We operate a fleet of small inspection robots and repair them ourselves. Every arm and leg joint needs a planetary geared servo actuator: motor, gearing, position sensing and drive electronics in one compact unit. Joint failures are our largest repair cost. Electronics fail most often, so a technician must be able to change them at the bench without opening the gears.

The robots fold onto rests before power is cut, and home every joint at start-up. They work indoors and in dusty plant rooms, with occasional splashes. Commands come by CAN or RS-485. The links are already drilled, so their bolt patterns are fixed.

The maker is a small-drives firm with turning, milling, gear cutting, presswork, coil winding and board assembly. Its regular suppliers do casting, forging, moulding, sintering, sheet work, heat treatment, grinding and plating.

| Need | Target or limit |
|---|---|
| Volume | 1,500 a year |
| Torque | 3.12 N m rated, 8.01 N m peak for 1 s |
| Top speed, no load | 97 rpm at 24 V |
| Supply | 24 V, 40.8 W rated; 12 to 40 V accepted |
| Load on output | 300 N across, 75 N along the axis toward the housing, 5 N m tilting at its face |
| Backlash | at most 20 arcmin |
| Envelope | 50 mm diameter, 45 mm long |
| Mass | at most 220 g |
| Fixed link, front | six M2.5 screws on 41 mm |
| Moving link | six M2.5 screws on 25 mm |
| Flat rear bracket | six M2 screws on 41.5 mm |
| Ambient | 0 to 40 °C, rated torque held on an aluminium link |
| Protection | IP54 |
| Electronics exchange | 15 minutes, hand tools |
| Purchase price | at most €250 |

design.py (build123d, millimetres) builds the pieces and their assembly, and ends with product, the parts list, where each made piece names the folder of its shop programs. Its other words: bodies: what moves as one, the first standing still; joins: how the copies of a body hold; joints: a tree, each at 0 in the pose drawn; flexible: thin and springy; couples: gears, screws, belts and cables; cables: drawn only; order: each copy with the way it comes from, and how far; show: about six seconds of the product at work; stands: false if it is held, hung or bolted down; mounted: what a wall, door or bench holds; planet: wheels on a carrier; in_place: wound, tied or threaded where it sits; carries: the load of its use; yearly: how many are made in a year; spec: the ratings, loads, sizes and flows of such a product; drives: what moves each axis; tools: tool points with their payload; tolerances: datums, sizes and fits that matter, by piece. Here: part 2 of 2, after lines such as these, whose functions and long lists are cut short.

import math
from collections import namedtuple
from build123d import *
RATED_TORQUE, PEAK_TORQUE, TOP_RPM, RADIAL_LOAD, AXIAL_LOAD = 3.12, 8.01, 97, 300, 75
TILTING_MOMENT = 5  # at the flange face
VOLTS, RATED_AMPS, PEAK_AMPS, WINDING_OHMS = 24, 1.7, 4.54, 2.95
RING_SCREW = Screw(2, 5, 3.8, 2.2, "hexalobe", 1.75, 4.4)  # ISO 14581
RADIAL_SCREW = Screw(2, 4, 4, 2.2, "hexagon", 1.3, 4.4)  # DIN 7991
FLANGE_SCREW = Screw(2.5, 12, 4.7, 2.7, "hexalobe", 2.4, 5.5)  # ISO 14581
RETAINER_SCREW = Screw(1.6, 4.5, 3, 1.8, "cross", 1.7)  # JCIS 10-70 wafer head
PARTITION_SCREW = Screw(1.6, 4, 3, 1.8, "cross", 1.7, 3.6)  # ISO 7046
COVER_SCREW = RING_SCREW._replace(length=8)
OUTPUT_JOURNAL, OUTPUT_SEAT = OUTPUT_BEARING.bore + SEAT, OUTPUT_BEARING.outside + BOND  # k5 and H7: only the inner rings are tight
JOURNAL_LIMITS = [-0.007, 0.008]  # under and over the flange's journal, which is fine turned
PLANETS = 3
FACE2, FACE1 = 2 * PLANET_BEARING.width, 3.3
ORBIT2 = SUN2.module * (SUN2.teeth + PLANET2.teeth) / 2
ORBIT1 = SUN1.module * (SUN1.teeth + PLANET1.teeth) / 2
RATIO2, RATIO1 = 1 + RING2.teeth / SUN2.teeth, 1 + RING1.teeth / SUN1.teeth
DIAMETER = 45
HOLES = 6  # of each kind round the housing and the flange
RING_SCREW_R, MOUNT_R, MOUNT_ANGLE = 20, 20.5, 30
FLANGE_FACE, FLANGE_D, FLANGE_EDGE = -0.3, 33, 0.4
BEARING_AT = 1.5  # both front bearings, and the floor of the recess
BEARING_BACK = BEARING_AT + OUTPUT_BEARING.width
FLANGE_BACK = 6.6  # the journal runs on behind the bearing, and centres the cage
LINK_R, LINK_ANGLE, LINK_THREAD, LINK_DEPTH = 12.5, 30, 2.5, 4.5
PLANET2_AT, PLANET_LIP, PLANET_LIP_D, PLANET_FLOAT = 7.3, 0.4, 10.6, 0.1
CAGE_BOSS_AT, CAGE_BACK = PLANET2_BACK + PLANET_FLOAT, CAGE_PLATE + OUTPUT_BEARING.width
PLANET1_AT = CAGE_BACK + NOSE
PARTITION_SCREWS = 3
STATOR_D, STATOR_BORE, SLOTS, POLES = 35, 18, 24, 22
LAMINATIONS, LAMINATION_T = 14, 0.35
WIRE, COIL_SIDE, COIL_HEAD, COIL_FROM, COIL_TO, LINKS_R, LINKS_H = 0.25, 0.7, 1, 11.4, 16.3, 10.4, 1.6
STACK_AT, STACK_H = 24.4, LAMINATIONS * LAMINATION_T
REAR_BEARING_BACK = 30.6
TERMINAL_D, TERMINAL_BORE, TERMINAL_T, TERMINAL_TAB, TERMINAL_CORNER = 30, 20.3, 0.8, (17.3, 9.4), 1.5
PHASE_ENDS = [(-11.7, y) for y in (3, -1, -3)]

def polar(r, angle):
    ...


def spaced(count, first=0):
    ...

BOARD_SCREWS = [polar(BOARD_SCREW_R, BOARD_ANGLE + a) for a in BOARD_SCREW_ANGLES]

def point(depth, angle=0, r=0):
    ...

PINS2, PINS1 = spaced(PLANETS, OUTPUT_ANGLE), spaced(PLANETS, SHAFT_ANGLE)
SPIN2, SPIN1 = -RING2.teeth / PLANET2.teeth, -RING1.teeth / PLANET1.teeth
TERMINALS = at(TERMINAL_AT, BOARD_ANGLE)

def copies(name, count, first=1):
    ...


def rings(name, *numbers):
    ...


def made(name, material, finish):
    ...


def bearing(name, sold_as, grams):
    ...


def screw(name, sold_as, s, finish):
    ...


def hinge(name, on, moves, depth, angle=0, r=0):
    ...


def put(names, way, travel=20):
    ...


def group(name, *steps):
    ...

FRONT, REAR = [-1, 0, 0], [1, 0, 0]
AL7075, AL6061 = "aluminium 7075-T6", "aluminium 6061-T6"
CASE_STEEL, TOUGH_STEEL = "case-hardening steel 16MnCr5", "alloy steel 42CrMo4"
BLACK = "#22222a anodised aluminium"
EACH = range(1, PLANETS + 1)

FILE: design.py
JOURNAL_SKIN = [0, OUTPUT_JOURNAL / 2, (BEARING_AT + BEARING_BACK) / 2]

product = {
    "name": "Planetary geared servo actuator",
    "yearly": 1500,
    "pieces": {
        **made("Barrel", AL7075, BLACK),
        **made("Front ring", AL7075, BLACK),
        **made("Rear cap", AL6061, BLACK),
        **made("Output flange", AL7075, "aluminium"),
        **made("Planet cage", AL7075, "aluminium"),
        **made("Bearing retainer", "stainless steel 304", "stainless steel"),
        **made("Output planet", CASE_STEEL, "steel"),
        **made("Sun shaft", CASE_STEEL, "polished steel"),
        **made("First carrier", TOUGH_STEEL, "steel"),
        **made("First planet", CASE_STEEL, "steel"),
        **made("First ring gear", AL7075, "#77736a anodised aluminium"),
        **made("Partition", "aluminium 5052-H32", "aluminium"),
        **made("Rotor shaft", CASE_STEEL, "steel"),
        **made("Rotor hub", AL6061, "aluminium"),
        **made("Rotor yoke", "mild steel S235", "zinc steel"),
        **made("Magnet holder", "brass C360", "brass"),
        **made("Lamination", "electrical steel M270-35A", "steel"),
        **made("Driver board", "FR4", "green"),
        **made("Output ring gear", TOUGH_STEEL, "steel"),  # as sold, 30 HRC
        **made("Driver cover", AL6061, BLACK),
        **made("Terminal ring", "FR4", "green"),
        **made("Output pin", "bearing steel 100Cr6", "steel"),
        # Each clearance class exceeds what the bearing's tight seats take. Balls, cage and seals are drawn as part of the outer ring
        **bearing("Output bearing", "ball bearing 6706-2RS C3 30x37x4", 7.6),
        **bearing("Centre bearing", "flanged ball bearing MF106-2RS MC5 6x10x3", 0.8),
        **bearing("Planet bearing", "ball bearing 684 MC4 4x9x2.5", 0.65),
        **bearing("First bearing", "ball bearing 683ZZ MC6 3x7x3", 0.45),
        **bearing("Rotor bearing", "flanged ball bearing F683-2RS MC4 3x7x3", 0.55),
        **screw("Ring screw", "ISO 14581 countersunk socket screw", RING_SCREW, "blackened steel"),
        **screw("Radial screw", "DIN 7991 countersunk socket screw", RADIAL_SCREW, "#9a8878 stainless steel"),
        **screw("Flange screw", "ISO 14581 countersunk socket screw", FLANGE_SCREW, "blackened steel"),
        **screw("Retainer screw", "wafer head screw", RETAINER_SCREW, "blackened steel"),
        **screw("Partition screw", "ISO 7046 countersunk screw", PARTITION_SCREW, "zinc steel"),
        **screw("Cover screw", "ISO 14581 countersunk socket screw", COVER_SCREW, "blackened steel"),
        "First pin": {"bought": "hardened dowel pin ISO 8734 3 m6 x 5", "material": "bearing steel 100Cr6", "finish": "steel"},
        "Centre shim": {"bought": "shim washer 6 x 7.6 x 0.2", "material": "spring steel", "finish": "steel"},
        "Circlip": {"bought": "circlip DIN 471 6 x 0.7", "material": "spring steel", "finish": "blackened steel", "flexible": True},
        "Rotor magnet": {"bought": "arc magnet NdFeB N45SH 4.2 x 5 x 1.2", "material": "neodymium", "finish": "nickel", "grams": 0.19},
        "Encoder magnet": {"bought": "diametric disc magnet NdFeB 6 x 2", "material": "neodymium", "finish": "nickel", "grams": 0.42},
        "Stator insulation": {"bought": "insulating epoxy resin powder, class F, fused on 0.1 mm thick", "material": "resin", "finish": "#2f6f4f plastic", "grams": 0.3},
        "Stator winding": {"bought": f"enamelled copper wire {WIRE} mm class H, three-phase motor winding 24 V 41 W, {WINDING_OHMS} ohm", "material": "copper", "finish": "copper", "grams": 6},
        "Thermistor": {"bought": "NTC thermistor 10k 0603, to 150 C", "material": "ceramic", "finish": "black plastic", "grams": 0.004},
        "Motor plug": {"bought": "connector Samtec TMM-104, pin header 2 x 4, 4 A a contact", "material": "PPS-GF40", "finish": "black plastic", "grams": 0.2},
        "Motor socket": {"bought": "connector Samtec CLT-104, socket strip 2 x 4, 4 A a contact", "material": "PPS-GF40", "finish": "black plastic", "grams": 0.2},
        "Power socket": {"bought": "connector Molex Pico-Lock 205338-0002 6.5 A", "material": "PA6", "finish": "black plastic", "grams": 0.2},
        "Bus socket": {"bought": "connector JST SM05B-SHLS-TF", "material": "PA6", "finish": "#e8e2d0 plastic", "grams": 0.1},
        "Sensor socket": {"bought": "connector JST SM06B-SHLS-TF", "material": "PA6", "finish": "#e8e2d0 plastic", "grams": 0.1},
        "Encoder": {"bought": "magnetic encoder chip MA730, 14 bit", "material": "bakelite", "finish": "black plastic", "grams": 0.03},
    },
    "bodies": {
        "housing": ["Barrel-1"],
        "output": ["Output flange-1", "Planet cage-1", "Bearing retainer-1", "Centre bearing outer-1", *copies("Output bearing inner", 2),
                   *copies("Flange screw", PLANETS), *copies("Retainer screw", 2), *copies("Output pin", PLANETS), *copies("Planet bearing inner", 2 * PLANETS)],
        "first carrier": ["Sun shaft-1", "First carrier-1", "Circlip-1", "Centre shim-1", "Centre bearing inner-1",
                          *copies("First pin", PLANETS), *copies("First bearing inner", PLANETS)],
        "rotor": ["Rotor shaft-1", "Rotor hub-1", "Rotor yoke-1", "Magnet holder-1", "Encoder magnet-1", *copies("Rotor magnet", POLES), *copies("Rotor bearing inner", 2)],
        **{f"output planet {k}": [f"Output planet-{k}", *copies("Planet bearing outer", 2, 2 * k - 1)] for k in EACH},
        **{f"first planet {k}": [f"First planet-{k}", f"First bearing outer-{k}"] for k in EACH},
    },
    "joins": [
        ["Output bearing inner-1", "Output flange-1", "press"],
        ["Output bearing inner-2", "Planet cage-1", "press"],
        ["Output bearing outer-1", "Barrel-1", "glue"],  # retaining compound, so that the ring neither creeps nor floats when the barrel is warm
        ["Output bearing outer-2", "Output ring gear-1", "glue"],  # cured under 30 N from the rear, which preloads the pair
        ["Centre bearing inner-1", "Sun shaft-1", "press"],
        ["Circlip-1", "Sun shaft-1", "snap"],
        ["First carrier-1", "Sun shaft-1", "press"],
        ["Output ring gear-1", "Barrel-1", "press"],  # knurled
        ["First ring gear-1", "Barrel-1", "press"],  # knurled
        *[[f"Output pin-{k}", "Output flange-1", "press"] for k in EACH],
        *[[f"Planet bearing outer-{2 * k - j}", f"Output planet-{k}", "press"] for k in EACH for j in (1, 0)],
        *[[f"First pin-{k}", seat, "press"] for k in EACH for seat in ("First carrier-1", f"First bearing inner-{k}")],
        *[[f"First bearing outer-{k}", f"First planet-{k}", "press"] for k in EACH],
        ["Rotor hub-1", "Rotor shaft-1", "press"],  # knurled
        ["Rotor yoke-1", "Rotor hub-1", "glue"],
        ["Magnet holder-1", "Rotor shaft-1", "glue"],  # cured under 5 N, which preloads the rotor's bearings
        ["Encoder magnet-1", "Magnet holder-1", "glue"],
        *[[name, "Rear cap-1", "press"] for name in copies("Rotor bearing outer", 2)],
        *[[name, "Rotor yoke-1", "glue"] for name in copies("Rotor magnet", POLES)],
        *[[f"Lamination-{k}", f"Lamination-{k + 1}", "glue"] for k in range(1, LAMINATIONS)],
        *[[name, "Rear cap-1", "glue"] for name in copies("Lamination", LAMINATIONS - 1, 2)],
        ["Stator insulation-1", "Lamination-1", "glue"],  # fused onto the whole stack
        ["Stator winding-1", "Stator insulation-1", "tie"],  # and varnished
        ["Terminal ring-1", "Stator winding-1", "glue"],  # the same epoxy beds the thermistor on its coil
        ["Motor plug-1", "Rear cap-1", "glue"],  # potted in its slot, which closes the motor
        *[[name, "Terminal ring-1", "solder"] for name in ("Thermistor-1", "Motor plug-1")],
        *[[name, "Driver board-1", "solder"] for name in ("Power socket-1", "Bus socket-1", "Sensor socket-1", "Motor socket-1", "Encoder-1")],
    ],
    "tolerances": {"Output flange": {"datums": [[0, LINK_R, FLANGE_BACK], JOURNAL_SKIN], "features": [{"at": JOURNAL_SKIN, "size": JOURNAL_LIMITS}]}},
    "joints": [
        hinge("output", "housing", "output", (BEARING_AT + CAGE_BACK) / 2),
        hinge("first carrier", "output", "first carrier", PLANET2_AT + FACE2 / 2),
        hinge("rotor", "housing", "rotor", (STACK_AT + REAR_BEARING_BACK) / 2),
        *[hinge(f"output planet {k}", "output", f"output planet {k}", PLANET2_AT + FACE2 / 2, a, ORBIT2) for k, a in zip(EACH, PINS2)],
        *[hinge(f"first planet {k}", "first carrier", f"first planet {k}", PLANET1_AT + FACE1 / 2, a, ORBIT1) for k, a in zip(EACH, PINS1)],
    ],
    "couples": [
        *[{"follows": f"output planet {k}", "drive": "output", "ratio": SPIN2, "between": [f"Output planet-{k}", "Output ring gear-1"], "planet": True} for k in EACH],
        {"follows": "first carrier", "drive": "output", "ratio": RATIO2 - 1, "between": ["Sun shaft-1", "Output planet-1"], "planet": True},
        *[{"follows": f"first planet {k}", "drive": "output", "ratio": RATIO2 * SPIN1, "between": [f"First planet-{k}", "First ring gear-1"], "planet": True} for k in EACH],
        {"follows": "rotor", "drive": "output", "ratio": RATIO2 * RATIO1, "between": ["Rotor shaft-1", "First planet-1"], "planet": True},
    ],
    "drives": [{"joint": "output", "by": ["Stator winding-1", "Rotor yoke-1"], "rated": RATED_TORQUE, "peak": PEAK_TORQUE, "speed": TOP_RPM * 6, "brake": False}],
    "tools": [{"on": "Output flange-1", "at": point(FLANGE_FACE), "payload_kg": RADIAL_LOAD / 10}],  # the bearings' radial rating, on the centre line; on a 100 mm lever the drive holds 3.2 kg
    # Supply: 24 V (12 to 40 V), 1.7 A rated and 4.54 A peak, from the host's fused supply at the 6.5 A Pico-Lock; the host's stop button cuts it.
    #   It is switched on softly. Above 43 V, as when a load is braked with the supply cut, the driver shorts the phases, and the winding takes the energy.
    # Logic: 3.3 V, 0.15 A, from the board's LMR16006 converter. CAN and RS-485 arrive at the five-way JST SHL.
    # Motor: three half bridges behind a DRV8323H, through the motor plug (8 A a phase) and the terminal ring to the winding's three ends. Near top speed the controller weakens the field.
    # Thermistor: on a coil, through the same plug to the controller, which lowers the current from 110 C, stops at 130 C, and allows the peak for 2 s by its I2t sum.
    "cables": [{"d": WIRE, "finish": "copper",
                "through": [["housing", [round(v, 4) for v in (TERMINALS * Pos(x, y, z)).position], REAR] for z in (COIL_HEAD - LINKS_H, TERMINAL_T)]} for x, y in PHASE_ENDS],
    "order": [
        group("terminals", {"put": ["Terminal ring-1"]}, put("Thermistor-1", FRONT), put("Motor plug-1", REAR)),
        group("stator", {"put": ["Lamination-1"]}, *[put(name, REAR, 5) for name in copies("Lamination", LAMINATIONS - 1, 2)],
              {"put": ["Stator insulation-1"], "in_place": "poured"}, {"put": ["Stator winding-1"], "in_place": "wound"}, put("@terminals", REAR)),
        group("rotor", {"put": ["Rotor hub-1"]}, put("Rotor shaft-1", FRONT), put("Rotor yoke-1", REAR), put(copies("Rotor magnet", POLES), REAR)),
        group("motor", {"put": ["Rear cap-1"]}, put(rings("Rotor bearing", 1), FRONT), put(rings("Rotor bearing", 2), REAR),
              put("@stator", FRONT), put("@rotor", FRONT), put("Magnet holder-1", REAR), put("Encoder magnet-1", REAR)),
        *[group(f"output planet {k}", {"put": [f"Output planet-{k}"]}, *[put(rings("Planet bearing", 2 * k - j), REAR) for j in (1, 0)]) for k in EACH],
        *[group(f"first planet {k}", {"put": [f"First planet-{k}"]}, put(rings("First bearing", k), FRONT)) for k in EACH],
        group("cage", {"put": ["Planet cage-1"]}, put(rings("Output bearing", 2), REAR)),
        # The first pins are pressed flush, down onto the anvil, and the output pins up to their collars; planets and cage slide over these without force.
        group("first stage", {"put": ["First carrier-1"]}, put(copies("First pin", PLANETS), REAR), *[put(f"@first planet {k}", REAR) for k in EACH]),
        group("flange", {"put": ["Output flange-1"]}, put(copies("Output pin", PLANETS), REAR), put(rings("Output bearing", 1), REAR), put(rings("Centre bearing"), REAR),
              put("Bearing retainer-1", REAR), put(copies("Retainer screw", 2), FRONT), put("Sun shaft-1", REAR), put("Centre shim-1", FRONT), put("Circlip-1", FRONT)),
        group("driver", {"put": ["Driver board-1"]}, put(["Encoder-1", "Motor socket-1"], FRONT), put(["Power socket-1", "Bus socket-1", "Sensor socket-1"], REAR)),
        {"put": ["Barrel-1"]},
        put("Output ring gear-1", REAR, 30),
        put("@flange", FRONT, 30),
        put("Front ring-1", FRONT),
        put(copies("Ring screw", HOLES), FRONT),
        *[put(f"@output planet {k}", REAR, 30) for k in EACH],  # greased; each gear is turned a little as it goes in, until its teeth mesh
        put("@cage", REAR, 30),
        put(copies("Flange screw", PLANETS), FRONT),
        put("@first stage", REAR, 30),  # with the sun shaft's front end on the anvil
        put("First ring gear-1", REAR, 30),
        put("Partition-1", REAR),
        put(copies("Partition screw", PARTITION_SCREWS), REAR),
        put("@motor", REAR, 30),
        *[put(name, [0, -polar(1, a)[1], polar(1, a)[0]], 10) for name, a in zip(copies("Radial screw", HOLES), spaced(HOLES))],
        put("@driver", REAR),  # onto the motor plug, which it fits one way only
        put("Driver cover-1", REAR),
        put(copies("Cover screw", len(BOARD_SCREWS)), REAR),  # then silicone round the cover, and in its windows once the cables are in
    ],
    "show": [{"move": {"output": 90}, "seconds": 1.2}, {"move": {"output": -90}, "seconds": 1.6}, {"move": {"output": 360}, "seconds": 3.2, "steady": True}],
    "carries": [{"on": ["Output flange-1"], "newtons": RADIAL_LOAD}, {"on": ["Output flange-1"], "newtons": AXIAL_LOAD, "way": REAR}],
    "stands": False,
    "mounted": ["Front ring-1", "Barrel-1"],
    "spec": {
        "size": [40.3, DIAMETER, DIAMETER],
        "grams": 194,
        "volts": VOLTS, "watts": VOLTS * RATED_AMPS,
        "ip": 54,
        "mates": [["Front ring-1", f"PCD {2 * MOUNT_R:g}"], ["Output flange-1", f"PCD {2 * LINK_R:g}"]],
        "loads": [{"joint": "output", "newton_metres": PEAK_TORQUE},
                  {"on": "Output flange-1", "newtons": RADIAL_LOAD, "way": [0, 0, -1], "at": point(FLANGE_FACE - 1000 * TILTING_MOMENT / RADIAL_LOAD)}],
    },
}
